**Kick-off: six-axis robot arm for rented spot-welding cells**

Our customer rents welding cells to car-body plants for model changes and repair work. Each arm moves to a new hall several times a year, is set up by different crews and gets knocked about. They want a six-axis industrial robot arm that carries a welding gun, and we plan 400 a year.

What it must do:
- Carry 165 kg at the tool flange, and reach at least 2.4 m from the swivel axis to the wrist centre.
- Work all the way round, with no dead sector.
- Turn its three main axes at 80°/s or more, and its wrist axes at 110°/s or more.
- Return to a weld point within 0.3 mm.
- Hold its load when power fails. The main axes need hard stops for a runaway at full speed (ISO 10218-1).
- Run 5,000 hours between overhauls, among weld spatter and dust, to IP54.

What it must fit:
- Tool flange to ISO 9409-1-125-6-M10.
- The customer's control cabinet: 400 V three-phase, 12 kW. Its cables end in heavy-duty connectors, size 24B for power and 6B for signals.
- Gun services plugged in at the foot and taken off near the wrist: two 6B connectors and two 3/8 inch air lines.
- A plain concrete floor with drilled anchors, and no foundation work.

Moving it: by crane, or by a truck with forks of 150 x 60 mm that spread to 1,100 mm between centres. Ready to travel, it may weigh 1,700 kg and measure 2.2 m long, 1.4 m wide and 1.8 m high.

Cost: no more than €30,000 to make, without the cabinet. Processes and suppliers are open.

## Design

**What the gun's weight asks of the arm**

1. **Links.** I set the shoulder 312 mm ahead of the swivel axis, the lower arm at 1,075 mm, and the forearm at 1,280 mm with a 225 mm offset, which makes 1,300 mm from elbow to wrist centre. With the lower arm at its forward limit, 5.3° above level, reach is 312 + 1,070 + 1,300 = 2,682 mm. At 2.4 m the elbow is still bent by 57°, so the gun can work there at different heights.

2. **Shoulder load.** At full stretch the payload asks 165 x 9.81 x 2.59 = 4,190 N m. With the arm's own weight I estimate 9,400 N m. Lifting that at 90°/s takes 9,400 x 1.57 = 14.8 kW, more than the supply gives.

3. **A gas spring shares the load.** A counterweight 0.5 m behind the shoulder would need 3,800 / (9.81 x 0.5) = 775 kg to do the same work, which breaks the transport limit. The spring pulls a crank pin at 160 mm radius with about 24 kN, and so gives 3,800 N m. The drive keeps 5,600.

4. **Elbow drive at the elbow.** A parallel linkage would keep this motor low, but it adds joints to wear and limits folding. A coaxial motor and reducer give 250° of travel.

5. **Wrist motors behind the elbow.** At the wrist, their 34.5 kg would sit 1.6 m further out and add 540 N m. The shoulder has 480 to spare. Three nested tubes carry their motion forward instead.

**Six drives from two motor sizes**

6. Three axes share a 38 N m motor and three share an 8 N m one, which keeps buying and spares simple. A planetary gearbox with 3 arc-minutes of play would let the gun move 2.3 mm at 2.6 m, so every axis has a cycloidal reducer, with the joint's main bearings built in.

| Axis | Ratio | Speed | Static load | Rated torque |
|---|---|---|---|---|
| Swivel | 160 | 110°/s | none | 4,200 N m |
| Shoulder | 200 | 90°/s | 5,600 N m | 6,080 N m |
| Elbow | 180 | 100°/s | about 3,900 N m | 4,900 N m |
| Roll, bend | 140 | 130°/s | 350 N m from payload | 920 N m |
| Flange | 85 | 210°/s | gun's offset | 460 N m |

   The shoulder's rating is 38 x 200 x 0.8, and its reducer is good for 7,000. The flange drive holds a gun whose weight lies up to 460 / 1,619 = 0.28 m off its axis.

7. **Brakes.** The shoulder's brake holds 70 x 200 = 14,000 N m, enough even if the spring has lost its gas.

**Which castings are iron, and which aluminium**

8. Base, connector box, turret, lower arm, wrist body and bend housing are ductile iron. Elbow housing, gear cover, forearm and wrist side cover are aluminium A356. All are sand cast: at 400 a year dies of this size don't pay, and welded boxes would need more fitting and machining.

9. The lower arm is a hollow box, 282 mm wide at its waist. The shoulder's peak of 17,500 N m gives about 15 MPa there, so stiffness sets its size. It cranks 88 mm outward to pass the elbow housing.

10. The forearm is sized for metal as cast, with 85 MPa proof stress, which saves a heat treatment. At the elbow's peak of 12,250 N m, about 6.7 kN m reaches the tube 220 mm from its root. There it is 140 mm over 112 mm: 42 MPa. I estimate 65 MPa in the root fillet. Its fatigue isn't shown: the load cycles of 5,000 hours must be worked out, and if as-cast metal can't take them the forearm needs heat treatment or a thicker root.

11. The elbow reducer's 24 M12 bolts at 32 kN hold 24 x 32 x 0.15 x 0.15 = 17 kN m by friction, above the 12.25 peak.

**Three shafts through one thin forearm**

12. The tubes measure 57.15, 38.1 and 19.98 mm outside. The inner one turns at about 3,000 rpm, but alone it would whirl near 2,100. Two small bearings at mid-span tie it to the middle tube.

13. Bevel gears turn the motion at the wrist. The bend axis runs in its reducer and in a second bearing across the wrist body, so the fork is held on both sides. Lip seals keep grease out of the tubes.

**A full turn that still ends at a stop**

14. A fixed stop would cost about (30 + 40) / 268 rad = 15° of swivel. Instead, a pin on the turret pushes a swinging tongue against one of two horns on the base, at 182.5° either way. The drive's peak puts 10,500 / 0.268 = 39 kN on the pin. That gives 300 to 340 MPa in its taper, depending on where the tongue bears, which is close to the yield point of its S355. In a runaway it bends, takes up energy and is replaced. Shoulder and elbow meet rubber bumpers.

**Cables, plugs and moving house**

15. The harness rises through the hollow swivel, because an outside loop would snag in a rented cell. Its 180° each way is spread over 1.5 m, or 120° a metre. Sleeved loops cross shoulder and elbow, and no wire passes the wrist. Gun services come out on the elbow housing.

16. The arm brings its own floor plate, 1,100 x 1,000 x 31.75 mm, with eight anchor holes. Four bolt-on pockets open 184 x 82 mm and stand 966 mm apart, clear of the foot. Each bracket also has an M20 eyebolt for a crane.

**Making**
- Castings: ribs, bosses and pads are cast on with draft; machining is kept to joint and stop faces, seats, holes and the edges that a hand meets. The two seats on the bend axis are ground in one set-up, coaxial within 0.02 mm.
- Gears: 16MnCr5, turned, finish-hobbed, then case-hardened. Only their fits and seal tracks are ground.
- Drive tubes: sawn 42CrMo4 with broached sleeves welded on, which avoids broaching a metre-long piece.
- Panels, straps, and the base and arm covers: laser-cut sheet, with square bends where they need them. The floor plate and the stop's tongue are plasma cut.
- Pins, cartridges and tool flange: turned.
- Bought: motors, reducers, gas spring, bevel gears, bearings, seals, connectors, and a case for four D cells that keep the encoders' turn counts.

**Assembly and service**
1. Bolt the swivel reducer into the turret from below, then the base to its output.
2. Set the base on the floor plate; add connector box and swivel motor.
3. Fit shoulder reducer and motor, lower arm, then the elbow housing with its drive.
4. Add the forearm and roll reducer, and the wrist built on a bench.
5. Slide in the drive tubes from behind, then wheels, cover and wrist motors. The motors come off the same way.
6. Pull in the harness; fit the spring empty and charge it in place.
7. Close the panels, grease, test the brakes, set the zeros, fold the arm and add the pockets.

**Check against the brief**

Four changes named below are not yet in the model: it still has the swivel's one-use pin and the thin bumpers, the service panel on the elbow housing, the low eyebolts, and cable sleeves with no rating for spatter.
- Payload 165 kg: to be tested. On estimated masses the shoulder has 480 N m spare at full stretch with the load's centre at the flange face. Each 100 mm that the gun's centre lies further ahead takes 162 of it, and an arm that comes out heavier takes more. The gun's centre is still to be asked of the customer; if it and the weighed arm use up the 480, the gas spring must pull harder.
- Reach: met, 2,682 mm. Full circle: met, 360°.
- Speeds: met by gearing, 90°/s at the slowest main axis and 130°/s at the slowest wrist axis. With full load at full stretch the shoulder's speed isn't shown: lifting then takes 5,600 x 1.57 / 0.8 = 11 kW from a 6 kW motor. Its torque at 3,000 rpm, and for how long it can give it, must be settled with its maker.
- 0.3 mm repeatability: to be tested.
- Holding without power: met by the brake ratings, 14,000 N m against 9,400 at the shoulder without its spring, 12,600 against 3,900 at the elbow, 1,680 against 350 at roll and bend, and 1,020 against 460 at the flange.
- Hard stops: missed on all three axes. The swivel's pin is spent after one runaway. At full stretch and 110°/s the payload alone brings it 165 x 5.56² / 2 = 2,550 J, so at 73 to 100 kN it must bend by 25 mm or more. At the shoulder, full stretch and 90°/s bring 165 x 4.07² / 2 = 1,370 J to 12 mm of rubber: at least 114 kN, or 29 kN m at 252 mm radius, against a peak of 17.5. At the elbow, 100°/s brings 165 x 2.64² / 2 = 575 J: at least 48 kN, or 11.4 kN m at 238 mm, against a peak of 12.25, and the forearm's own mass takes it past that. Before release all three axes need stops with enough stroke for their runaway energy; shoulder and elbow lose some travel. To be worked out are that energy with the links, the rotors and the drive's push, then a damper's stroke and force, and its room on the castings.
- 5,000 hours: to be tested. A small bearing in the wrist is the limit I know, at an estimated 6,700 hours. The shoulder's cable loop also needs a life test. Weld spatter is still open: the loops' sleeves have no rating for it, so a spatter-proof one must be specified.
- Whirl of the coupled tubes: estimated at 3,800 rpm, to be tested.
- IP54: gaskets, grommets and seals are in place; to be tested.
- Flange, connectors and air lines: met in kind and number. Taking the gun's services off near the wrist is missed: they come out 915 mm behind the wrist centre, so each gun needs a lead along the forearm. Before release the service panel must move to the forearm's front end, which takes a little of the shoulder's spare torque. To be worked out are a closed box there that clears the wrist and the folded lower arm, and the way of two cables and two hoses along the forearm. Supply: 400 V met; 12 kW to be tested on a real cycle, since the motors' ratings add up to more. The shoulder's hardest lift leaves at most 1 kW for the rest, so the cycle's power must be worked out first.
- Floor: anchors only, as asked; their hold in each hall's concrete is to be tested, once the pull on each is worked out and an anchor chosen for it.
- Transport: about 1,412 kg estimated, and perhaps 100 kg more when weighed; met either way. Folded size about 1.94 x 1.2 x 1.61 m, met. Forks: met in section and spread, but coming in under the wrist they must be about 1.2 m long to reach through the rear pockets; whether the customer's are, we have yet to ask. Crane: missed. The eyebolts sit low, one of them under the folded arm, so the slings need a wide spreader beam. Their eyes are 0.12 m above the floor, and I estimate the centre of gravity at 0.6 m. Hung from below its centre of gravity the arm can tip over, so before release the lifting points must move above that centre. To be worked out is where: the folded forearm covers the turret's top, and posts on the pocket brackets would have to clear the balancer and the cable loop.
- €30,000: not costed; that needs suppliers' prices at 400 a year before release. Two motor sizes, sand castings, cut sheet, unground teeth and as-cast aluminium serve it.

design.py (build123d, millimetres) builds the pieces and their assembly, and ends with product, the parts list, where each made piece names the folder of its shop programs. Its other words: bodies: what moves as one, the first standing still; joins: how the copies of a body hold; joints: a tree, each at 0 in the pose drawn; stops: copies that meet at the end of a range; loops: pins that close a linkage; couples: gears, screws, belts and cables; followers: pushed along until they touch; order: each copy with the way it comes from, and how far; show: about six seconds of the product at work; stands: false if it is held, hung or bolted down; mounted: what a wall, door or bench holds; pushed: stays until it is moved on; yearly: how many are made in a year; spec: the ratings, loads, sizes and flows of such a product; drives: what moves each axis; tools: tool points with their payload; harnesses: wires and cables with their ends, holds and runs, cut to length; tolerances: datums, sizes and fits that matter, by piece. Part 1 of 5:

FILE: design.py
"""Six-axis spot-welding robot arm, 165 kg payload, on its floor plate with transport pockets."""

import math
from functools import cache
from typing import NamedTuple

from build123d import *


# ---------------------------------------------------------------- kinds of feature

PITCH = {4: 0.7, 5: 0.8, 6: 1, 8: 1.25, 10: 1.5, 12: 1.75, 16: 2, 20: 2.5}
CLEARANCE = {4: 4.5, 5: 5.5, 6: 6.6, 8: 9, 10: 11, 12: 13.5, 16: 17.5, 20: 24}
HEAD = {4: 7, 5: 8.5, 6: 10, 8: 13, 10: 16, 12: 18, 16: 24, 20: 30}  # ISO 4762
SOCKET = {4: 3, 5: 4, 6: 5, 8: 6, 10: 8, 12: 10, 16: 14, 20: 17}
WAYS = {"+X": (1, 0, 0), "-X": (-1, 0, 0), "+Y": (0, 1, 0), "-Y": (0, -1, 0), "+Z": (0, 0, 1), "-Z": (0, 0, -1)}


def facing(way, x=0, y=0, z=0):
    """The plane through a point that looks along an axis."""
    return Plane((x, y, z), x_dir=(0, 1, 0) if "X" in way else (1, 0, 0), z_dir=WAYS[way])


def polar(radius, angle):
    return radius * math.cos(math.radians(angle)), radius * math.sin(math.radians(angle))


def circle_of(count, diameter, start=0):
    return [polar(diameter / 2, start + 360 * k / count) for k in range(count)]


def corners(u, v):
    return [(u, v), (-u, v), (-u, -v), (u, -v)]


def rounded(width, length, radius, u=0, v=0):
    return [(u + a, v + b, radius) for a, b in corners(width / 2, length / 2)]


def mirrored(half):
    """An outline from its right half."""
    return [*half, *((-u, *rest) for u, *rest in half[::-1] if u)]


class Drilling(NamedTuple):
    at: Vector
    along: Vector
    d: float
    depth: float
    flat: bool = False
    tap: float = 0
    tap_depth: float = 0
    reamed: bool = False
    pitch: float = 0


def drilled(on, points, d, depth, **how):
    return [Drilling(on.from_local_coords(p), -on.z_dir, d, depth, **how) for p in points]


def tapped(on, points, m, thread, depth=None, pitch=None):
    pitch = pitch or PITCH[m]
    return drilled(on, points, round(m - pitch, 1), depth or math.ceil(thread + 2 * pitch + 0.3 * m), tap=m, tap_depth=thread, pitch=pitch)


def spot_faced(on, points, d, height):
    return drilled(on.offset(height), points, d, height, flat=True)


def carried(holes, plane):
    """The holes of a unit, in the coordinates of the piece that it sits on."""
    return [h._replace(at=plane.from_local_coords(h.at), along=plane.from_local_coords(h.along) - plane.origin) for h in holes]


class Bolts(NamedTuple):
    """Cap screws on a joint face that looks toward their heads. grip: what they clamp; sink: their counterbore; washer: a captive one's diameter."""
    on: Plane
    points: list
    m: int
    length: int
    grip: float
    sink: float = 0
    washer: float = 0

    def clear(self):
        seat = self.on.offset(self.grip)
        sunk = spot_faced(seat, self.points, HEAD[self.m] + 1.5, self.sink) if self.sink else []
        return sunk + drilled(seat, self.points, CLEARANCE[self.m], self.grip + 0.3 * CLEARANCE[self.m] + 1)

    def threads(self):
        return tapped(self.on, self.points, self.m, math.ceil(self.length - self.grip + 1.5 * PITCH[self.m]))

    def places(self, *frames):
        return [frame * self.on.location * Pos(*p, self.grip) for frame in frames for p in self.points]


class Seat(NamedTuple):
    """A round cut in a casting, standing on its floor. rough: the hole that is there before it; lead: the length of a fit's lead-in."""
    on: Plane
    d: float
    rough: float
    height: float
    name: str
    fit: bool = False
    lead: float = 1


class Pad(NamedTuple):
    """A flat that is milled on a casting."""
    on: Plane
    width: float
    length: float
    height: float
    name: str


class Turned(NamedTuple):
    """(diameter, z) corners of the outside and of the bore, z rising; grooves as (diameter, from, to)."""
    outside: list
    inside: list = ()
    grooves: list = ()

    def profile(self):
        """The half section, with every square outer corner broken."""
        ring = [*self.outside, *(self.inside[::-1] or [(0, self.outside[-1][1]), (0, self.outside[0][1])])]
        ring, out = [Vector(d / 2, z) for d, z in ring], []
        for a, b, c in zip(ring[-1:] + ring, ring, ring[1:] + ring[:1]):
            come, go = (b - a).normalized(), (c - b).normalized()
            size = min(LEAD_IN, (b - a).length / 3, (c - b).length / 3)
            out += [b - come * size, b + go * size] if b.X and come.cross(go).Z > 0.99 else [b]
        return [(round(2 * p.X, 3), round(p.Y, 3)) for p in out]


def steps(start, *rounds):
    """Corners of a stepped shaft or bore, from (diameter, end) pairs."""
    ends = [start, *(end for _, end in rounds)]
    return [(d, z) for (d, end), begin in zip(rounds, ends) for z in (begin, end)]


def ring_groove(bore, cord, z):
    return bore, z - 0.675 * cord, z + 0.675 * cord


class Teeth(NamedTuple):
    """Involute teeth of 20 degrees, with a gap on +X."""
    module: float
    count: int
    width: float

    @property
    def tip(self):
        return self.module * (self.count + 2)

    @property
    def root(self):
        return self.module * (self.count - 2.5)


class Key(NamedTuple):
    """DIN 6885 parallel key; proud: how far it stands out of its shaft; square: form B, which bears over its whole length."""
    shaft: float
    width: float
    height: float
    proud: float
    length: float
    square: bool = False

    @property
    def seat(self):
        return self.length + self.width * self.square


class Bent(NamedTuple):
    """A strip with square bends: its middle line as (x, z) corners, and its width along Y."""
    line: list
    width: float
    t: float

    @property
    def radius(self):
        """Inside the bends: one thickness, and half as much again in plate from 6 mm."""
        return self.t * (1 if self.t < 6 else 1.5)


class Motor(NamedTuple):
    """AC servo motor; its flange face is z = 0 and the shaft points up."""
    frame: float
    pilot: float
    body: float
    length: float
    air_gap: float
    shaft: float
    key: Key
    circle: float
    m: int
    flange: float
    screw: int

    @property
    def bolts(self):
        return Bolts(facing("-Z"), circle_of(4, self.circle, 45), self.m, self.screw, self.flange)

    @property
    def power_socket(self):
        return facing("+X", self.frame / 2 + 18, 0, 36 - self.body)

    @property
    def encoder_socket(self):
        return facing("+X", self.frame / 2 - 4, 0, -self.body - 20)


class Reducer(NamedTuple):
    """Cycloidal reducer with its main bearings; the seat of its case is z = 0 and the output looks up."""
    pilot: float
    back: float
    flange: float
    thick: float
    nose: float
    nose_end: float
    output: float
    face: float
    bore: float
    input: float
    cord: float
    case_bolts: Bolts
    output_bolts: Bolts
    ring: float = 0  # the O-ring in the output's face, where grease reaches it


# ---------------------------------------------------------------- sizes: general

STOCK = 3  # machining stock on castings
DRAFT = 1.2
SLOPE = math.tan(math.radians(DRAFT))
LEAD_IN = 0.5
LEAD_SLOPE, SEAL_LEAD = math.tan(math.radians(30)), 2  # lead-in of the seats in castings; its length where a seal goes in
MILL_RADIUS = 9.525
PLAY = 0.06  # on the diameter, between the parts of a bought unit
BACKLASH = 0.12
UNDERSIZE = 0.03  # of a reamed hole that grips its pin
GASKET = 0.5
WASHER_T = 2.5
RUBBER_T, RUBBER_GAP = 2, 1.6  # rubber gaskets, free and squeezed
PANEL_T, SOCKET_T = 3.04, 4.76  # covers; panels that are tapped for sockets
TOOLING_D = 6.5  # holes for the fixture's screws

# ---------------------------------------------------------------- sizes: axes and pose

SHOULDER_AHEAD, SHOULDER_HEIGHT = 312, 670
ARM_LENGTH, ELBOW_OFFSET, FOREARM_LENGTH, FLANGE_DISTANCE = 1075, 225, 1280, 215
ARM_LEAN, FOREARM_RISE = 61.3, 2.6

# ---------------------------------------------------------------- sizes: motors and reducers

SMALL_KEY, BEVEL_KEY, STUB_KEY = Key(15, 5, 5, 2, 12, True), Key(35, 8, 7, 3, 18), Key(20, 6, 6, 2.5, 20, True)  # under 100 MPa on their flanks at peak torque
LARGE_MOTOR = Motor(frame=174, pilot=114.3, body=238, length=282, air_gap=104, shaft=50, key=Key(35, 10, 8, 3, 38), circle=200, m=12, flange=17, screw=35)
SMALL_MOTOR = Motor(frame=130, pilot=110, body=184, length=222, air_gap=66, shaft=45, key=Key(24, 8, 7, 3, 28), circle=145, m=8, flange=11, screw=25)
PILOT_HEIGHT, SHAFT_SHOULDER = 4, 5

SWIVEL = Reducer(pilot=384, back=8, flange=480, thick=64, nose=420, nose_end=65, output=380, face=72, bore=110, input=160, cord=3,
                 case_bolts=Bolts(Plane.XY, circle_of(18, 444, -10), 12, 70, 51, 13), output_bolts=Bolts(facing("+Z", z=72), circle_of(12, 320, 15), 16, 50, 25, 4))
SHOULDER = Reducer(pilot=336, back=115, flange=398, thick=27, nose=340, nose_end=28, output=300, face=40, bore=20, input=56, cord=3, ring=218,
                   case_bolts=Bolts(Plane.XY, circle_of(16, 370), 12, 35, 14, 13), output_bolts=Bolts(facing("+Z", z=40), circle_of(12, 250), 16, 50, 27, 4))
# The elbow's case bolts have 35 mm of thread in the aluminium, good for 50 kN. At 32 kN each they hold 17 kN m by friction, against a peak of 12.3
ELBOW = Reducer(pilot=268, back=97, flange=325, thick=33, nose=274, nose_end=34, output=240, face=46, bore=20, input=56, cord=3, ring=160,
                case_bolts=Bolts(Plane.XY, circle_of(24, 300, 7.5), 12, 55, 20, 13), output_bolts=Bolts(facing("+Z", z=46), circle_of(9, 196), 16, 50, 27, 4))
ROLL = Reducer(pilot=176, back=24, flange=222, thick=22, nose=184, nose_end=72, output=166, face=79, bore=58, input=70, cord=2, ring=110,
               case_bolts=Bolts(Plane.XY, circle_of(12, 202, 15), 8, 40, 14, 8), output_bolts=Bolts(facing("+Z", z=79), circle_of(12, 144), 10, 30, 13, 9))
BEND = Reducer(pilot=168, back=36, flange=212, thick=18, nose=172, nose_end=19, output=150, face=21, bore=50, input=40, cord=2,
               case_bolts=Bolts(Plane.XY, circle_of(10, 192), 8, 25, 9.5, 8.5), output_bolts=Bolts(facing("+Z", z=21), circle_of(8, 122, 22.5), 10, 30, 13, 15))
TWIST = Reducer(pilot=140, back=28, flange=208, thick=10, nose=164, nose_end=25, output=126, face=30, bore=12, input=30, cord=2, ring=110,
                case_bolts=Bolts(Plane.XY, circle_of(4, 186, 34) + circle_of(4, 186, 56), 8, 25, 10), output_bolts=Bolts(facing("-Z", z=30), circle_of(6, 94, 30), 10, 30, 18, 41))

# ---------------------------------------------------------------- sizes: floor plate, base and pockets (z from the foot)

PLATE_WIDTH, PLATE_DEPTH, PLATE_T, PLATE_Y = 1100, 1000, 31.75, -42
PLATE_CORNER, PLATE_CHAMFER = 4, 1
ANCHOR_D, JACK_D = 25, 20
FOOT_T = 27
FOOT_OUTLINE = mirrored([(205, -280), (268, -325), (268, -385, 6), (316, -385, 20), (316, -190, 8), (290, -170), (290, 170), (316, 190, 8), (316, 385, 20), (245, 385, 20), (190, 300, 40)])
BLOCK_WIDTH, BLOCK_DEPTH, BLOCK_TOP, BASE_WALL = 606, 406, 172, 17
BASE_TOP, SWIVEL_Z = 211, 278
BASE_ROUND = [(0, 0), (536, 0), (526, 174), (490, 181, 22), (476, BASE_TOP + STOCK), (0, BASE_TOP + STOCK)]
BASE_HOLE = 100
BASE_ROOM = [(0, -40), (484, -40), (492, -STOCK), (484, 150, 12), (400, 180, 12), (BASE_HOLE + 2, 180, 16), (BASE_HOLE - 2, 260), (0, 260)]
DUCT_WIDTH, DUCT_TOP, DUCT_FACE = 404, 160, -288
DUCT_WINDOW = (340, 108, 82)  # width, height, middle
BASE_LUG, BASE_LUG_X, BASE_LUG_Y, BASE_LUG_Z = (66, 28), 103, -173, 86  # two lugs under the roof, behind the duct, for the trunk's clamp and the earth
SIDE_FACE, SIDE_COVER, SIDE_WINDOW, SIDE_Z = 305, (330, 132), (250, 84), 96
FOOT_BOLTS = Bolts(Plane.XY, corners(291, 360) + corners(232, 245), 20, 50, FOOT_T - 1, 3)
SIDE_SCREWS = Bolts(Plane.XY, corners(150, 54), 6, 16, PANEL_T)
SIDE_PLANES = [facing("+X", SIDE_FACE, 0, SIDE_Z), facing("-X", -SIDE_FACE, 0, SIDE_Z)]
SWIVEL_ON = facing("-Z", z=SWIVEL_Z)

BRACKET_X, BRACKET_Y, BRACKET_LENGTH, BRACKET_WIDTH, BRACKET_T = 268, 275, 275, 120.65, 25.4
POCKET_WIDTH, POCKET_HEIGHT, POCKET_WALL, POCKET_R, POCKET_AT = 196.85, 95.25, 6.35, 14, 215
EYE_AT, EYE_M, EYE_SHANK, EYE_TURNS = 74, 20, 30, (0, 0, 90, 60)  # DIN 580
BRACKET_BOLTS = Bolts(Plane.XY, [(21, 32), (21, -32)], 16, 45, BRACKET_T)
BRACKET_PLANES = [Plane((x, y, FOOT_T), x_dir=(x, 0, 0), z_dir=(0, 0, 1)) for x, y in corners(BRACKET_X, BRACKET_Y)]

# ---------------------------------------------------------------- sizes: connector box and swivel stop

BOX_FACE, BOX_HALF, BOX_BOTTOM, BOX_TOP, BOX_WALL, BOX_BACK_T = -414, 263, 6, 202, 9, 12
NOTCH_HALF, NOTCH_FLOOR, NOTCH_T = 86, 165, 32
BOX_PLAN = mirrored([(270, -430), (270, -340), (206, DUCT_FACE - 2), (205, DUCT_FACE + STOCK)])
BOX_CEILING, BOX_BOSS, BOX_ROOF = BOX_TOP - BOX_WALL - 1, 22, 476  # beside the milled roof a raised pad stays at each end
BOX_MOUTH = mirrored([(BOX_HALF - BOX_WALL, BOX_BOTTOM + BOX_WALL, 8), (BOX_HALF - BOX_WALL, BOX_CEILING, 8), (NOTCH_HALF + BOX_WALL, BOX_CEILING, 8), (NOTCH_HALF + BOX_WALL, NOTCH_FLOOR - NOTCH_T, 8)])
BOX_BOLTS = Bolts(facing("-Y", y=DUCT_FACE), [(x, z) for x in (-184, 184) for z in (38, 82, 126)], 8, 25, BOX_BACK_T - 1, 3)
BOX_PLUGS = Bolts(facing("+Z", z=BOX_TOP + 3), [(-251, -398), (-251, -372)], 5, 6, 0, 3)  # they blank two spare threads in the left pad
PANEL_OUTLINE = mirrored([(BOX_HALF, BOX_BOTTOM, 4), (BOX_HALF, BOX_TOP, 4), (NOTCH_HALF, BOX_TOP, 4), (NOTCH_HALF, NOTCH_FLOOR, 4)])
PANEL_ON = facing("-Y", y=BOX_FACE)
PANEL_SCREWS = Bolts(Plane.XY, [(x, z) for x in (-249, -99, 99, 249) for z in (19, 190)], 6, 16, SOCKET_T)
HOUSING_24B, HOUSING_6B, HOUSING_ACROSS = 130, 70, 32  # hole pitches of heavy-duty connector housings, sizes 24B and 6B
POWER_AT, SIGNAL_AT, TOOL_AT = (-194, 94), (-130, 72), [(152, 62), (210, 62)]
AIR_AT, AIR_THREAD, AIR_PORT = [(152, 167), (219, 167)], 20, 16.662  # bulkhead unions with Rc 3/8 ports
BATTERY_AT, BATTERY_COVER, BATTERY_CASE, BATTERY_DEPTH = (0, 91), 108, 78, 62
CELL_D, CELL_LENGTH, CELL_PITCH, CELL_CONTACT = 34.2, 61.5, 36, 0.3  # IEC R20
FUSE_HOLDER = (28, 10, 14)
CASE_SCREWS = Bolts(Plane.XY, [(0, 46), (0, -46)], 4, 8, 3.5)
LID_SCREWS = Bolts(Plane.XY, [(47, 0), (-47, 0)], 4, 10, 5.5, 5)

# The dog pushes the tongue's head against a horn of the base, at 182.5 degrees either way. It stands the drive's peak of 39 kN at 300 MPa, and bends at 73 to 100 kN.
# Its tip sweeps just over the horns, so the two forces are 18 mm apart at most: 1.8 kN m, 300 MPa in the pivot pin and 260 in its iron seat.
STOP_AT, STOP_AIM, STOP_ENDS = (48, -372), 118, (126, 78)
TONGUE_Z, TONGUE_T, TONGUE_LENGTH, TONGUE_HEAD, TONGUE_REACH = 170, 38.1, 116, 44, 137
TONGUE_ROOT, RIB_T, RIB_END = (15, 26), 25.4, (78, 15)  # the rib on the tongue ends short of the dog's path
HORN_WIDTH, HORN_DEPTH, HORN_Y, HORN_TOP = 40, 60, -254, 190
SILL_UNDER, SILL_TOP = 142, TONGUE_Z - 1  # the solid floor between the horns, on which the tongue's head comes down
HORN_FACES = [STOP_AT[0] + polar(TONGUE_LENGTH, aim)[0] + polar(TONGUE_HEAD / 2, aim + side)[0] for aim, side in zip(STOP_ENDS, (90, -90))]
SILL_X, SILL_WIDTH = sum(HORN_FACES) / 2, HORN_FACES[1] - HORN_FACES[0]
PIVOT_D, PIVOT_COLLAR, PIVOT_LENGTH = 40, 2, 70
PIVOT_SEAT, PIVOT_ON = PIVOT_D + 0.04, facing("+Z", *STOP_AT, NOTCH_FLOOR)
STOP_PIN = Turned(steps(-NOTCH_T, (PIVOT_SEAT, 0), (50, PIVOT_COLLAR), (PIVOT_D - 0.5, PIVOT_COLLAR + PIVOT_LENGTH)))
STOP_HUB = Turned([(64, 0), (64, 86), (42, 102), (42, 132)], steps(0, (PIVOT_D, PIVOT_LENGTH + 2), (0, 132)))
BRIDGE_Y, BRIDGE_T, BRIDGE_UNDER = -370, 4.76, 300
BRIDGE_RISE = BRIDGE_UNDER - BOX_TOP
STOP_BRIDGE = Bent([(-186, 0), (-141, 0), (-141, BRIDGE_RISE), (92, BRIDGE_RISE), (92, 0), (137, 0)], 42, BRIDGE_T)
BRIDGE_ON = facing("+Z", 0, BRIDGE_Y, BOX_TOP)
BRIDGE_SCREWS = Bolts(Plane.XY, [(-172, 0), (123, 0)], 6, 16, BRIDGE_T)
SWITCH_X, SWITCH_SIZE = -22, (48, 46, 19)
SWITCH_SCREWS = Bolts(Plane.XY, [(-12, 0), (12, 0)], 6, 16, BRIDGE_T)
GLAND_AT, GLAND_M, SWITCH_CABLE = (-116, BRIDGE_Y), 20, 6.2
DOG_R, DOG_ANGLE, DOG_D, DOG_SHANK, DOG_ROOT = 268, 95.5, 50, 70, 303  # opposite the middle of the tongue's swing
STOP_DOG = Turned([(30, HORN_TOP + 2.5 - DOG_ROOT), (30, -92), (DOG_D - 0.05, -4), (DOG_D - 0.05, DOG_SHANK)])  # its taper spreads the bend
DOG_BOLTS = Bolts(facing("+Z", z=DOG_SHANK), [(0, 0)], 12, 30, 9, 5)
DOG_BOSS, DOG_BOSS_SPAN = [(28, 228), (28, 317.4, 24), (0, 318), (-80, 316, 24), (-80, 228)], (DOG_ROOT, 383)
CAM_INNER, CAM_OUTER, CAM_HALF_ANGLE, CAM_T = 258, 299, 28, 31.75  # the switch sees the cam at 4 mm, and not the skirt at 18
CAM_ROW = [polar(271, 90 + a) for a in (-21, -7, 7, 21)]  # the inner two holes are for a shorter cam
CAM_BOLTS = Bolts(facing("-Z"), CAM_ROW[::3], 8, 45, CAM_T)

# ---------------------------------------------------------------- sizes: turret

SKIRT_D, SKIRT_TOP, DOME_D, DOME_TOP = 570, 300, 412, 372
COLLAR_D, COLLAR_TOP = 484, 312  # the raised ring on the skirt, which takes the reducer's bolts
DECK_RIB, DECK_RIB_SPAN = [(-150, 296), (-214, 296), (-214, 370, 60), (-262, 424), (-150, 424)], (108, 128)
GEAR_ROOM_D, GEAR_ROOM_TOP, TURRET_HOLE = 376, 338, 114
DRUM_D, DRUM_LEFT, DRUM_RIGHT, DRUM_ROOM, DRUM_RING = 468, -90, 103, 412, 42
DECK_TOP, DECK_T = 446, 26
DECK_OUTLINE = [(0, -462), (119, -452), (238, -291, 60), (338, -284), (416, -220), (416, -108), (0, -95), (-214, -150), (-214, -303), (-186, -305), (-66, -460)]
NECK_BACK, NECK_WALL = -75, 20
BACKBONE = [(-196, 345), (NECK_BACK, 345), (NECK_BACK - 8, SHOULDER_HEIGHT), (-SHOULDER_AHEAD, SHOULDER_HEIGHT), (-440, 500), (-450, 436), (-215, 425)]
BACKBONE_ROOM = [(-178, 400), (-98, 400), (-100, 560, 6), (-178, 476), (-232, 448, 3), (-232, 436, 3), (-178, 432, 8)]
SHOULDER_ON = facing("+X", DRUM_RIGHT, -SHOULDER_AHEAD, SHOULDER_HEIGHT)
CENTRE_TEETH, SWIVEL_TEETH = Teeth(2.5, 96, 26), Teeth(2.5, 24, 29)
SWIVEL_CENTRES = CENTRE_TEETH.module * (CENTRE_TEETH.count + SWIVEL_TEETH.count) / 2
SWIVEL_MOTOR_ANGLE = 120
SWIVEL_MOTOR_ON = Plane((*polar(SWIVEL_CENTRES, SWIVEL_MOTOR_ANGLE), DOME_TOP), x_dir=(*polar(1, SWIVEL_MOTOR_ANGLE + 90), 0), z_dir=(0, 0, -1))
MOTOR_PAD = [(0, 60), (56, 66), (56, 246, 50), (0, 250), (-192, 245, 100), (-192, 66)]
INPUT_HUB, INPUT_BORE = 12, 116  # the swivel reducer's input hub
CENTRE_GEAR = Turned(steps(0, (176, 10), (CENTRE_TEETH.tip, 36)), steps(0, (SWIVEL.input, 4), (INPUT_BORE, 18), (190, 36)))
CENTRE_SCREWS = Bolts(facing("+Z", z=4), circle_of(6, 138), 8, 25, 14)
SWIVEL_PINION = Turned(steps(0, (52, 35), (SWIVEL_TEETH.tip, 64)), steps(0, (LARGE_MOTOR.key.shaft, 64)))
CABLE_TUBE = Turned(steps(0, (124, 5), (SWIVEL.bore + 0.09, 36)) + steps(38, (SWIVEL.bore, 148)), steps(0, (100, 148)))
TUBE_SEAL = (110, 130, 12)
STACK_D, STACK_BORE, STACK_TOP = 120.65, 114.3, 630  # it closes the cable tube up to where the trunk no longer turns
STACK_SEAT, STACK_FOOT, STACK_SHOULDER = 119, GEAR_ROOM_TOP + TUBE_SEAL[2] + 1, 373  # pressed into a milled seat
CABLE_STACK = Turned(steps(STACK_FOOT, (STACK_SEAT + 0.09, STACK_SHOULDER), (STACK_D, STACK_TOP)), steps(STACK_FOOT, (STACK_BORE, STACK_TOP)))
BUMPER_D, BUMPER_T, BUMPER_M, BUMPER_X, BUMPER_BLOCK = 54, 12, 10, 61, 80
STOP_TRAVEL = 148  # the shoulder's travel until the arm's block meets the bumper
BLOCK_BEHIND, BLOCK_LOW, BLOCK_HIGH, BLOCK_STRIKE, BLOCK_SPAN, BLOCK_T = 152, 230, 305, 252, (4, 194), 62
BUMPER_ON = Plane(Pos(0, -SHOULDER_AHEAD, SHOULDER_HEIGHT) * Rot(STOP_TRAVEL, 0, 0) * facing("+Y", BUMPER_X, BLOCK_BEHIND - BUMPER_T, BLOCK_STRIKE).location)
BACK_TRAVEL = 21  # the same backward, until the block's underside meets the second bumper
REAR_LUG_ON = Plane(Pos(0, -SHOULDER_AHEAD, SHOULDER_HEIGHT) * Rot(-BACK_TRAVEL, 0, 0) * facing("+X", 0, BLOCK_BEHIND + BLOCK_T / 2, BLOCK_LOW - BUMPER_T).location)
REAR_LUG = [(-100, -60), (0, -150), (34, -40, 40), (34, BUMPER_X * SLOPE, 4), (-34, BUMPER_X * SLOPE, 4)]
REAR_BUMPER_ON = Plane(REAR_LUG_ON * Pos(0, 0, BUMPER_X) * Rot(DRAFT - 90, 0, 0))
MARK_SIZE, MARK_LINE, MARK_AHEAD = (19.05, 30, 9.525), 0.5, 12  # the shoulder's two marks line up when the arm stands upright
WITNESS_SIZE, WITNESS_LINE = (12, 6, 0.76), 0.3  # the marks of the other axes
DRUM_MARK_ON = Plane(Pos(0, -SHOULDER_AHEAD, SHOULDER_HEIGHT) * Rot(MARK_AHEAD, 0, 0) * Pos(50, 0, DRUM_D / 2) * Rot(0, DRAFT, 0))
DRUM_THREADS = [polar(217, a) for a in (60, 90, 120, 150)]  # for stops that narrow the shoulder's range

# ---------------------------------------------------------------- sizes: balancer

# A gas spring pulls a crank pin in the arm's hub toward an anchor behind the turret. It is at dead centre when the arm stands upright.
CRANK_R, CRANK_ANGLE = 160, 255
ANCHOR_Y, ANCHOR_Z = 300, 490
ANCHOR_WEB = [(-55, 285), (110, 285), (150, 304), (236, 322, 60), (330, 470), (278, 519), (70, DOME_TOP + 2, 100), (-55, DOME_TOP + 2, 20)]
ANCHOR_WEB_X, ANCHOR_WEB_T = 194, 56
ANCHOR_FOOT = [(172, 90), (246, 90), (246, 138), (196, 203), (172, 190)]  # it ties the web to the skirt
PIN_BOSS, PIN_FACE, PIN_D, PIN_SHANK, PIN_COLLAR = 72, 284, 35, 50, 3.5
EYE_D, EYE_WIDTH, EYE_PLAY = 82, 25, 0.4  # rod ends with spherical plain bearings GE 35
PIN_SEAT, PIN_JOURNAL = PIN_D + 0.06, PIN_D - 0.03
BALANCER_PIN = Turned(steps(-PIN_SHANK, (PIN_SEAT, 0), (42, PIN_COLLAR), (PIN_JOURNAL, PIN_COLLAR + EYE_WIDTH + EYE_PLAY)))
SPRING_D, SPRING_BODY, SPRING_BORE, SPRING_ROD, SPRING_STROKE = 90, (48, 310), 50, 28, 190
SPRING_FLOOR, SPRING_PISTON, SPRING_SHUT = 62, 30, 472  # the bore's floor, the piston's length, and from eye to eye when shut

# ---------------------------------------------------------------- sizes: lower arm (X along it, Y along its axes)

HUB_D, HUB_IN, HUB_OUT, HUB_ROOM = 386, 133, 274, 330
TOP_D, TOP_IN, TOP_OUT, TOP_ROOM = 324, 221, 362, 268
WAIST, WAIST_FROM, WAIST_TO, ARM_EDGE, ARM_WALL = 282, 330, 800, 22, 16
ARM_INSIDE = [(-220, 138), (235, 138, 80), (350, 66, 120), (570, 117, 600), (815, 194, 200), (1270, 194)]
ARM_OUTSIDE = [(1270, 361), (470, 364, 300), (40, 272, 300), (-220, 272)]
ARM_ROOM = [(90, 156), (242, 156, 60), (354, 86, 80), (570, 135), (815, 212), (872, 212, 10), (892, 243, 20), (1030, 243), (1030, 334), (925, 344), (472, 346, 200), (90, 265)]
ARM_ROOM_SIDE = [(80, 160), (WAIST_FROM, WAIST / 2 - ARM_WALL, 600), (WAIST_TO, WAIST / 2 - ARM_WALL, 600), (1040, 142)]
ARM_STEP, TOP_SLOPE = 900, 925  # from here on the arm makes room for the elbow reducer, and its outside falls away
ARM_PAD_X, ARM_PAD_Y, ARM_COVER = 690, 368, (310, 190)
ARM_WINDOWS, ARM_WINDOW, HARNESS_Z, COVER_NOTCHES, COVER_NOTCH = (490, 750), (210, 76), -25, (490, 775), (200, 62)
HUB_WINDOW, REGISTER_LAND = (76, 96, 12, 240, 24), 90  # width, height, radius and middle of the core window in the hub
ARM_COVER_ON = facing("+Y", ARM_PAD_X, ARM_PAD_Y)
ARM_COVER_SCREWS = Bolts(Plane.XY, corners(130, 80), 12, 20, PANEL_T)
HUB_PLUGS = Bolts(facing("+Y", y=HUB_OUT), [polar(179, a) for a in (105, 165, 225)], 10, 16, 0)
TOP_PLUG = Bolts(facing("+Y", y=TOP_OUT + 3), [(925, 112)], 10, 16, 0)
CRANK_ON = Plane(facing("+Y", y=PIN_FACE) * Pos(*polar(CRANK_R, CRANK_ANGLE)))
ARM_MARK_ON = Plane(Rot(0, MARK_AHEAD, 0) * facing("+X", DRUM_D / 2 - 1, 119).location)
STRIKER, STRIKER_SPAN = [(903, 152, 3), (903, 120, 3), (866, 100, 3), (808, 100, 3), (808, 138, 3), (862, 152, 3)], (151, 232)  # it meets the elbow's bumpers
SHOULDER_IN_ARM, ELBOW_SEAT = facing("+Y", y=DRUM_RIGHT), 185
ELBOW_IN_ARM, ELBOW_ON = facing("+Y", ARM_LENGTH, ELBOW_SEAT), facing("+Y", y=ELBOW_SEAT)
WITNESS_FLAT = 0.4  # the depth of the flat on the upper hub, on which the elbow's mark is glued

# ---------------------------------------------------------------- sizes: elbow housing and forearm (X along the forearm, from the elbow axis)

ROOT_X, NOSE_X, ROOT_D, ROOT_PILOT = 365, 1000, 280, 160
ELBOW_TOP, ELBOW_CHIN, ELBOW_LEDGE, ELBOW_DRUM, ELBOW_WELL, ELBOW_WALL = 342, -94, 172, 344, 278, 12
ELBOW_LEFT, ELBOW_RIGHT, ELBOW_CHEEK, ELBOW_FRONT_T = -97, 146, 170, 32
ELBOW_LUG = (180, 166, 46, 92, 218)  # middle, size and reach of the stop lug
ELBOW_BUMPER_D, FOLD_TRAVEL = 40, 16  # the elbow's travel, folding, until the striker meets the bumper under the belly
OPEN_BUMPER_ON = Plane(Pos(ELBOW_LUG[0] - ELBOW_LUG[2] / 2 - 4, 0, 188) * Rot(0, 0, -DRAFT) * facing("-X", y=178).location)
FOLD_BUMPER_ON = Plane(Rot(0, 90 - ARM_LEAN + FOREARM_RISE - FOLD_TRAVEL, 0) * facing("-Z", 238, 165, BUMPER_T - STRIKER[2][1]).location)
FOLD_LUG = (50, 80, 4, 0, 19)
ROOT_BOSS, ROOT_BOSS_SPAN = (34, 40, 3, 351, 354), (6, 66)  # on top of the root flange
GEARBOX_FACE, GEARBOX_FLOOR, GEARBOX_FRONT, GEARBOX_HALF, GEARBOX_LEFT, GEARBOX_RIGHT = -185, -133, -112, 148, -214, 126
GEARBOX_RIB, GEARBOX_RIB_X = (26, 340, 6), -153  # it stands out above and below, and takes the fixture's screws
COVER_T = 25
MOTOR_FACE = GEARBOX_FACE - GASKET - COVER_T
WHEEL_TEETH, PINION_TEETH = Teeth(2.5, 80, 18), Teeth(2.5, 40, 20)
WRIST_CENTRES = WHEEL_TEETH.module * (WHEEL_TEETH.count + PINION_TEETH.count) / 2
ROLL_MOTOR_ANGLE, BEND_MOTOR_ANGLE = 153, 207
MOTOR_SPOTS = [polar(WRIST_CENTRES, ROLL_MOTOR_ANGLE), polar(WRIST_CENTRES, BEND_MOTOR_ANGLE), (0, 0)]
MOTOR_TURNS = (180, 180, 270)  # which way their sockets look
COVER_OUTLINE = [(GEARBOX_RIGHT, -GEARBOX_HALF + 3, 20), (GEARBOX_RIGHT, GEARBOX_HALF - 3, 20), (GEARBOX_LEFT, GEARBOX_HALF - 3, 20), (GEARBOX_LEFT, -GEARBOX_HALF + 3, 20)]
COVER_ROW = [(108, 62), (104, 122), (30, 128), (-50, 128), (-106, 134), (-200, 130), (-202, 44)]  # one half; the last three lie sunk under a motor's flange
COVER_BOLTS = Bolts(facing("-Z"), [(u, side * v) for u, v in COVER_ROW for side in (1, -1)], 8, 35, 15, COVER_T + GASKET - 15)
COVER_DOWELS, DOWEL = [(68, 128), (-10, -128)], (8, 24)
DIAMOND, DIAMOND_D, DIAMOND_TURN = mirrored([(0, -3.2), (5.2, 0), (0, 3.2)]), 7.96, -17  # the second dowel bears only square to the line that joins the two
GEARBOX_ROOM, COVER_BOSS = rounded(304, 264, 16, -40), 26
# At the elbow's peak torque the root takes 8.8 kN m: 65 MPa in its fillet, and 12 kN on the top bolt. The bolts are set to 25 kN, 80 MPa under their washers.
ROOT_T, ROOT_LAND, ROOT_CIRCLE = 32, 220, 248
ROOT_BOLTS = Bolts(Plane.XY, circle_of(12, ROOT_CIRCLE, 15), 12, 65, ROOT_T, washer=24)
ROOT_PIN_AT = (ROOT_CIRCLE / 2, 0)
SERVICE_ON, SERVICE_PANEL, SERVICE_WINDOW = facing("+X", ROOT_X, 15, 2), (208, 128), (172, 100)
SERVICE_SCREWS = Bolts(Plane.XY, corners(96, 56), 4, 16, SOCKET_T)
SERVICE_TOOL_AT, SERVICE_AIR_AT, SERVICE_BLANK_AT = [(38, -25), (38, 25)], [(-65, -16), (-24, -16)], (-63, 26)
WAY_IN, WAY_OUT, WAY_D = (292, 284), (262, 290), 64  # holes for the harness
UPPER_PLATE = Bent([(0, 0), (85, 0), (85, 124)], 126, 6.35)
UPPER_PLATE_ON = facing("+Y", 258, ELBOW_RIGHT + 2, 268)
UPPER_SCREWS = Bolts(Plane.XY, [(14, 44), (52, 44)], 6, 16, UPPER_PLATE.t)
TUBE_LENGTH = NOSE_X - ROOT_X
FOREARM_OUTSIDE = [(ROOT_D, 0), (ROOT_D, ROOT_T + 1.5), (ROOT_LAND - 4, ROOT_T + STOCK), (168, 50, 8), (164, 59, 3), (146, 63, 11), (130, 500, 120), (196, 580, 30), (230, 606, 8), (230, TUBE_LENGTH)]
FOREARM_ROOM = [(80, 0), (80, 70, 60), (112, 220, 200), (104, 500, 120), (168, 584, 20), (170, TUBE_LENGTH)]
SPIGOT = 5
FOREARM_ENDS = Turned(steps(-SPIGOT, (ROOT_PILOT - 0.04, 0), (ROOT_D + 2, TUBE_LENGTH)), steps(-SPIGOT, (70, TUBE_LENGTH - ROLL.back - 2), (ROLL.pilot, TUBE_LENGTH)))
WASHER_LAND = (ROOT_LAND, ROOT_T, ROOT_T + 7)
NOSE_RIM, ROOT_RIM, WASHER_RIM = FOREARM_OUTSIDE[-1], (ROOT_D, 0), (ROOT_D, ROOT_T)  # the turned edges that a hand meets

# the three drive tubes and what turns with them
OUTER_SPLINE, MIDDLE_SPLINE, INNER_SPLINE = Teeth(1, 50, 24), Teeth(1, 31, 24), Teeth(0.6, 23, 20)
OUTER_TUBE, MIDDLE_TUBE, INNER_TUBE = (57.15, 49.15, -74.5, 975.5), (38.1, 30.1, -132.5, 1066.5), (19.98, 14.287, -144, 1023.5)  # diameter, bore, from, to with their sleeves
SLEEVE_LENGTH, SPLINE_NECK = 56, 5  # a splined sleeve is welded to each end, in a jig; between its shafts' shoulders the outer tube floats 1 mm, the others 3
OUTER_SLEEVE, MIDDLE_SLEEVE, INNER_SLEEVE = (Turned(steps(0, (d, SLEEVE_LENGTH)), [(teeth.tip + 1, 0), (bore, 3.5), (bore, SLEEVE_LENGTH)])
                                             for d, bore, teeth in ((*OUTER_TUBE[:2], OUTER_SPLINE), (*MIDDLE_TUBE[:2], MIDDLE_SPLINE), (19.6, 12.7, INNER_SPLINE)))
# At mid-span two sealed bearings tie the inner tube to the middle one. Alone it would whirl at 2100 rpm; the pair whirls at 3800, and runs to 2975.
STEADY_BEARING, STEADY_RING, STEADY_RINGS_AT = (20, 27, 4), (27, 2), (-4, 4)
GEAR_BEARING, SUPPORT_BEARING, PINION_BEARING, CROSS_BEARING, INNER_BEARING = (60, 85, 13), (50, 72, 12), (35, 55, 10), (15, 32, 9), (15, 24, 5)
HUB_BEARING, NOSE_BEARING = (65, 90, 13), (15, 28, 7)  # the nose bearing carries 400 N at rated torque: 6700 hours at top speed
# The roll gear runs on two bearings in the housing, and the bend gear between the roll gear and the cover. A wave spring in the cover preloads both.
ROLL_GEAR_X, BEND_GEAR_X, FRONT_BEARING_X = -160, -198, -101
BEARING_BOSS, BOSS_END, BOSS_HOLE = 116, -74, 65
WAVE_SPRING, WAVE_T, WAVES, WAVE_ROOM, WAVE_SET = (76, 84), 1, 4, 3, 0.15  # diameters, strip, waves, fitted height, and how far it is sprung at each side
TIGHT, SLIP = 0.02, 0.02  # one ring of each bearing is pressed and the other slides
SUPPORT_NEST, STEADY_NEST = SUPPORT_BEARING[1] - TIGHT, STEADY_BEARING[1] - TIGHT / 2  # N7, M6
GEAR_JOURNAL, HUB_JOURNAL, PINION_JOURNAL, CROSS_JOURNAL = (size[0] + TIGHT / 2 for size in (GEAR_BEARING, HUB_BEARING, PINION_BEARING, CROSS_BEARING))  # k5
GEAR_NEST, HUB_NEST, PINION_NEST, CROSS_NEST, INNER_NEST, NOSE_NEST = (size[1] + SLIP for size in (GEAR_BEARING, HUB_BEARING, PINION_BEARING, CROSS_BEARING, INNER_BEARING, NOSE_BEARING))  # G6
# Each shaft that leaves the gearbox or the wrist has a lip seal (DIN 3760) on a hard, ground track, so the drive tubes run dry.
ROLL_SEAL, BEND_SEAL, COUPLING_SEAL, TWIST_SEAL = (58, 72, 8), (35, 47, 7), (17, 28, 7), (15, 22, 5)
ROLL_TRACK, BEND_TRACK, COUPLING_TRACK, TWIST_TRACK = (size[0] - 0.06 for size in (ROLL_SEAL, BEND_SEAL, COUPLING_SEAL, TWIST_SEAL))  # h11: a bearing passes without touching
ROLL_SEAL_X, BEND_SEAL_X, COUPLING_SEAL_X = -78, -137, -149  # the floors of their seats
SUPPORT_JOURNAL = SUPPORT_BEARING[0] - SLIP  # g6
STEADY_BUSH = Turned(steps(-12, (29.7, 12)), steps(-12, (STEADY_NEST, -8), (24, 8), (STEADY_NEST, 12)), [ring_groove(*STEADY_RING, z) for z in STEADY_RINGS_AT])
ROLL_GEAR = Turned(steps(0, (WHEEL_TEETH.tip, 18), (100, 22), (72, 27), (HUB_JOURNAL, 40), (64.4, 59), (GEAR_JOURNAL, 72), (ROLL_TRACK, 82.5)) + [(56, 85), *steps(85, (OUTER_SPLINE.tip, 127))],
                   steps(0, (GEAR_NEST, 13), (76, 14), (BEND_SEAL[1], BEND_SEAL_X - ROLL_GEAR_X), (40, 127)), [(47.2, 85, 103)])
BEND_GEAR = Turned(steps(0, (GEAR_JOURNAL, 13), (67, 16), (WHEEL_TEETH.tip, 34), (67, 38), (GEAR_JOURNAL, 51), (BEND_TRACK, 61.5)) + steps(64, (MIDDLE_SPLINE.tip, 110)),
                   steps(0, (44, 41), (COUPLING_SEAL[1], COUPLING_SEAL_X - BEND_GEAR_X), (22, 110)), [(28.2, 64, 86)])
BEND_PINION = Turned(steps(0, (44, 22), (PINION_TEETH.tip, 42)), steps(0, (24, 42)))
ROLL_PINION = Turned(steps(0, (50, 44), (PINION_TEETH.tip, 64)), steps(0, (24, 42), (36, 64)))
COUPLING = Turned(steps(0, (40, 46), (COUPLING_TRACK, 57.5)) + steps(60, (INNER_SPLINE.tip, 100)), steps(0, (24, 42), (0, 100)), [(12, 60, 80)])
SET_SCREW_ON, COUPLING_RELIEF = facing("-X", -20, 0, 20), (31.5, 35, 41)  # the keyway runs out into the relief

# ---------------------------------------------------------------- sizes: wrist (from the wrist centre, Y along the bend axis)

WRIST_FLANGE_D, WRIST_BACK, WRIST_FLANGE_X = 183, -205, -183
WRIST_NECK, NECK_ROOM, BARREL_D, BARREL_END = (104, 90, 40), 76, 100, 57
BEND_SEAT, TWIST_SEAT = -92, 160
CENTRING_LENGTH, CENTRING_DEPTH = 36, 11
FORK_BORE = SUPPORT_BEARING[0] + SLIP  # ground through cheek and ear in line
CENTRING_PIN = Turned(steps(0, (BEND.bore - TIGHT / 2, CENTRING_DEPTH + 1), (FORK_BORE + TIGHT, CENTRING_LENGTH)))
PULL_THREAD = tapped(facing("+Z", z=CENTRING_LENGTH), [(0, 0)], 10, 18)
CHEEK_SEAL, PINION_RING, CROSS_RING = (50, 68, 8), (69, 2, 175), (47, 2, 69)  # lip seal; bore, cord and place of the cartridges' O-rings
WRIST_DRUM = [(0, -STOCK), (226, -STOCK), (226, 28, 6), (190, 46, 10), (BARREL_D, 55, 8), (BARREL_D, BARREL_END - BEND_SEAT + STOCK), (0, BARREL_END - BEND_SEAT + STOCK)]
ROLL_IN_WRIST, BEND_ON, TWIST_ON = facing("+X", NOSE_X - FOREARM_LENGTH), facing("-Y", y=BEND_SEAT), facing("+X", TWIST_SEAT)
SUPPORT_Y = BARREL_END - CHEEK_SEAL[2] - SUPPORT_BEARING[2]
ROLL_FACE = FOREARM_LENGTH - NOSE_X - ROLL.face
HEAD_HALF, HEAD_CORNER, HEAD_BACK, HEAD_FULL, HEAD_TAPER = 94, 27, 118, 136, 13
CHEEK_IN, CHEEK_FLOOR, CHEEK_FACE, SIDE_COVER_T, SIDE_COVER_ROOM = 60, 78, 102, 17, 11
CHEEK_OUTLINE = [(-74, -70, 48), (159, -70, 36), (159, 70, 36), (-74, 70, 48)]
EAR_D, EAR_BRIDGE, EAR_IN, EAR_OUT = 184, 116, BEND_SEAT - BEND.face, -139
EAR_PLAN = [(-110, EAR_OUT - 4), (90, EAR_OUT - 4, 30), (158, -116, 10), (158, -80), (HEAD_BACK + 2, -80), (HEAD_BACK - 7, -98, 10), (HEAD_BACK - 8, EAR_IN - 1, 5),
            (94, EAR_IN - 1), (88, EAR_IN + STOCK + 1), (-110, EAR_IN + STOCK + 1)]
CROSS_TEETH = Teeth(2.5, 38, 16)
CROSS_X, CHAMBER_D, CHAMBER_ROOM, CHEEK_ROOM = CROSS_TEETH.module * CROSS_TEETH.count, 63, 52, 108
SMALL_BEVEL, LARGE_BEVEL = Teeth(2, 22, 9), Teeth(2.5, 26, 11)
SMALL_SEAT, LONG_SEAT, SHORT_SEAT = (19.5, 33), (37, 62), (33, 55)  # front and back face of each bevel's hub, from the apex
PINION_FLANGE_D, PINION_FLANGE_X, SHIM_T = 96, 191, 0.46  # the shim is picked to set the mitre gears' mesh
PINION_SEAL_AT, TWIST_SEAL_AT = 81, 236  # the floors of their seats
PINION_CARTRIDGE = Turned(steps(LONG_SEAT[1], (70, 155), (71.96, PINION_FLANGE_X), (PINION_FLANGE_D, 196), (66, 200)),
                          steps(LONG_SEAT[1], (PINION_NEST, 72), (BEND_SEAL[1], PINION_SEAL_AT), (44, 191), (PINION_NEST, 200)), [ring_groove(*PINION_RING)])
PINION_SCREWS = Bolts(facing("+Z", z=PINION_FLANGE_X - SHIM_T), circle_of(4, 85, 45), 4, 12, 5 + SHIM_T)
BEND_SHAFT = Turned(steps(33, (40, 37), (PINION_JOURNAL, 72)) + steps(73, (BEND_TRACK, 189)) + steps(190, (PINION_JOURNAL, 200)) + steps(203, (35, 212), (MIDDLE_SPLINE.tip, 247)),
                    steps(33, (NOSE_NEST, 40), (22, 41), (20, TWIST_SEAL_AT), (TWIST_SEAL[1], 242), (INNER_NEST, 247)), [(32.6, 200, 203.5), (28.2, 212, 223)])
NUT_THREAD = (35, 1.5, 203.5, 212)  # KM7
CLIP_GROOVE, CLIP_T = 12, 1.3  # DIN 6799
TWIST_SHAFT = Turned(steps(15.5, (CROSS_JOURNAL, 41), (TWIST_TRACK, 241), (CROSS_JOURNAL, 283)), grooves=[(CLIP_GROOVE, 18.15, 19.5), (CLIP_GROOVE, 249, 250.35), (12, 255, 263)])
PILOT_SPACER = Turned(*([(d + edge, 247), (d, 247.1), (d, 248.9), (d + edge, 249)] for d, edge in ((17.8, -0.2), (15.1, 0.2))))  # it keeps the clip off the outer ring
CROSS_SHAFT = Turned(steps(15.5, (CROSS_JOURNAL, 110)), grooves=[(CLIP_GROOVE, 18.15, 19.5), (CLIP_GROOVE, 106, 107.35)])
BEVEL_KEY_AT, GEAR_KEY_AT, LONG_KEY_AT = 26.2, 97, 52
CROSS_CARTRIDGE = Turned(steps(34, (SUPPORT_JOURNAL, CHEEK_FLOOR), (74, 83)), steps(34, (CROSS_NEST, 42), (27, 74), (CROSS_NEST, 83)), [ring_groove(*CROSS_RING)])
CARTRIDGE_SCREWS = Bolts(facing("+Z", z=CHEEK_FLOOR), circle_of(3, 62, 60), 5, 12, 5)
CROSS_GEAR = Turned(steps(83, (20, 84), (30, 90), (CROSS_TEETH.tip, 106)), steps(83, (15, 106)))
CROSS_PLANES = [facing("+Y"), facing("+Y", CROSS_X)]
SIDE_COVER_ON = facing("+Y", y=CHEEK_FACE)
WRIST_SCREWS = Bolts(Plane.XY, [(-64, 0), *((x, s * z) for x, z in ((-38, 51), (48, 61), (139, 47)) for s in (1, -1))], 5, 20, 11, 8)
FLANGE_BACK, FLANGE_D, REGISTER_D, FLANGE_CIRCLE = 187, 160, 80, 125  # ISO 9409-1-125-6-M10
FLANGE_T = FLANGE_DISTANCE - FLANGE_BACK
TOOL_FLANGE = Turned(steps(0, (FLANGE_D, FLANGE_T)), steps(0, (TWIST.output, 3), (0, 17), (30, 20), (REGISTER_D, FLANGE_T)))

# ---------------------------------------------------------------- sizes: harness clamps

LINER, LINER_LENGTH, LINER_LIP, STRAP_T = 64, 36, 2, 2.66
TRUNK_D, ARM_TRUNK_D, BRANCH_D, TAIL_D, SWIVEL_SLEEVE, ARM_SLEEVE = 51, 44.5, 31, 25, 58, 46  # the cables of axes 1 and 2 leave the trunk at clamp 2

STRAP_HALF, STRAP_LEG = 62, (LINER + STRAP_T) / 2
CLAMP_STRAP = Bent([(-STRAP_HALF, 0), (-STRAP_LEG, 0), (-STRAP_LEG, LINER), (STRAP_LEG, LINER), (STRAP_LEG, 0), (STRAP_HALF, 0)], LINER_LENGTH, STRAP_T)
CLAMP_SCREWS = Bolts(Plane.XY, [(-52, 0), (52, 0)], 6, 10, STRAP_T)
RISER_SIZE = (2 * STRAP_HALF, 38.1, 38.1)
RISER_SCREWS = CLAMP_SCREWS._replace(length=55, grip=RISER_SIZE[2] + STRAP_T)
CARRIER_SIZE = (196, 38.1, 25.4)
BASE_CLAMP_ON = facing("-Z", 0, BASE_LUG_Y - CARRIER_SIZE[1] / 2, BASE_LUG_Z)
CARRIER_ON = facing("-Y", 0, BASE_LUG_Y, BASE_LUG_Z + CARRIER_SIZE[2] / 2)
CARRIER_SCREWS = Bolts(Plane.XY, [(-85, 0), (85, 0)], 6, 50, CARRIER_SIZE[1])
RISER_ON = facing("+Y", 0, -LINER / 2 - RISER_SIZE[2], 684)  # clamp 2 stands on the swivel axis
LEDGE_CLAMP_ON = Plane((354, -216, DECK_TOP), x_dir=(*polar(1, 10), 0), z_dir=(0, 0, 1))
ARM_CLAMPS = [Plane((x, y, HARNESS_Z), x_dir=(0, 0, 1), z_dir=(*polar(1, 90 + lean), 0)) for x, y, lean in ((345, 348, -11), (890, 378, 26))]
PLATE_CLAMP_ON = Plane((UPPER_PLATE.line[1][0] - UPPER_PLATE.t / 2, 0, 102), x_dir=(0, *polar(1, -15)), z_dir=(-1, 0, 0))
TAIL_CLAMP_ON = Plane((-150, GEARBOX_LEFT, 290), x_dir=(0, 0, 1), z_dir=(0, -1, 0))
TIE_MOUNT, TIE_SCREW = (22, 16, 12), Bolts(Plane.XY, [(0, 0)], 5, 12, 3, 9)
TIE_PLANES = [facing("-X", DRUM_LEFT, -95, SHOULDER_HEIGHT), Plane((170, 70, DOME_TOP), x_dir=(*polar(1, 42), 0), z_dir=(0, 0, 1))]
PUSH_MOUNT_ON, PUSH_MOUNT_T, PUSH_STEM = facing("+Y", 225, ELBOW_LEFT + ELBOW_WALL, 200), 6, 6.5
EARTH_SCREW = Bolts(facing("-Y", y=BASE_LUG_Y + 2), [(-118, 98)], 6, 12, 1.5)
CABLE_GUARD = Bent([(0, 0), (48, 0), (48, 288)], 46, 7.94)
GUARD_ON = Plane((388, -164, DECK_TOP), x_dir=(0, 1, 0), z_dir=(0, 0, 1))
GUARD_SCREWS = Bolts(Plane.XY, [(14, -10), (14, 10)], 8, 20, CABLE_GUARD.t)
NIPPLE_M, NIPPLE_PITCH = 10, 1  # DIN 71412


# ---------------------------------------------------------------- sizes: what is machined

def on_forearm(way, x, y=0, z=0):
    return facing(way, x, y, ELBOW_OFFSET + z)


def socket_screws(pitch):
    return Bolts(Plane.XY, corners(HOUSING_ACROSS / 2, pitch / 2), 4, 8, 4)


def grease_way(on, thread, depth=None, points=((0, 0),)):
    return tapped(on, points, NIPPLE_M, thread, depth, NIPPLE_PITCH)


def nipple_hole(on, thread, depth=None):
    return spot_faced(on, [(0, 0)], 20, 8) + grease_way(on, thread, depth)


def radial(d, angle, z):
    """The plane that touches a round and looks away from its axis."""
    return Plane((*polar(d / 2, angle), z), x_dir=(0, 0, 1), z_dir=(*polar(1, angle), 0))


TURRET_NIPPLE, TURRET_OUTLET = facing("+Z", -150, -30, DOME_TOP), facing("+Z", 70, 150, DOME_TOP + 2)
SWIVEL_DRAIN = radial(SWIVEL.flange, -20, 46)  # old grease leaves under the swivel's gearing, across from the nipple
HUB_FLOORS = [unit_on.offset(unit.face + unit.output_bolts.grip + 2) for unit, unit_on in ((SHOULDER, SHOULDER_IN_ARM), (ELBOW, ELBOW_IN_ARM))]
HUB_INLET = 60
GEARBOX_NIPPLE, GEARBOX_OUTLET = (on_forearm("+Y", -155, GEARBOX_RIGHT - 1, z) for z in (0, 92))
WRIST_NIPPLE = facing("+Z", 0, 0, BARREL_D / 2 + 0.5)
WRIST_OUTLET = facing("+Z", CROSS_X + 9, 0, CHAMBER_D / 2 + 4)
# Grease goes into shoulder and elbow through the arm's hubs, crosses the gearing and leaves by the case. The roll reducer has both ports in its case.
SHOULDER_OUTLET = radial(SHOULDER.flange - 2, 191.25, SHOULDER.thick / 2)
ELBOW_OUTLET = radial(ELBOW.flange, -120, ELBOW.thick / 2)
ROLL_NIPPLE, ROLL_OUTLET = radial(ROLL.nose - 2, 90, 36), radial(ROLL.nose, 270, 60)
# The twist reducer's two ports stand on bosses at opposite corners of its flange; from each a cross passage leads over the O-ring into the gearing.
PORT_BOSS, PORT_R, PORT_ANGLES = (16, 6), 94, (-45, 135)  # the outlet
TWIST_NIPPLE, TWIST_OUTLET = (facing("+Z", *polar(PORT_R, angle), TWIST.thick + PORT_BOSS[1]) for angle in PORT_ANGLES)
TWIST_PASSAGES = [h for angle in PORT_ANGLES for h in drilled(radial(2 * PORT_R, angle, 5.5), [(0, 0)], 4, 42)]
COVER_PORTS = [facing("+Z", *spot, SIDE_COVER_T) for spot in ((138, 0), (-8, 37), (-8, -37))]
BELLY = polar(ELBOW_DRUM / 2 - 2, -78)
BELLY_DRAIN = Plane(Pos(BELLY[0], 0, BELLY[1]) * Rot(0, -12.15, 0) * Rot(DRAFT, 0, 0) * facing("-Z", 160, 78).location)
ANCHOR_ON = facing("+X", PIN_FACE, ANCHOR_Y, ANCHOR_Z)


def pin_start(on):
    """The drilled hole from which the mill opens out a balancer pin's seat."""
    return drilled(on.offset(STOCK), [(0, 0)], 25, PIN_SHANK + 13)
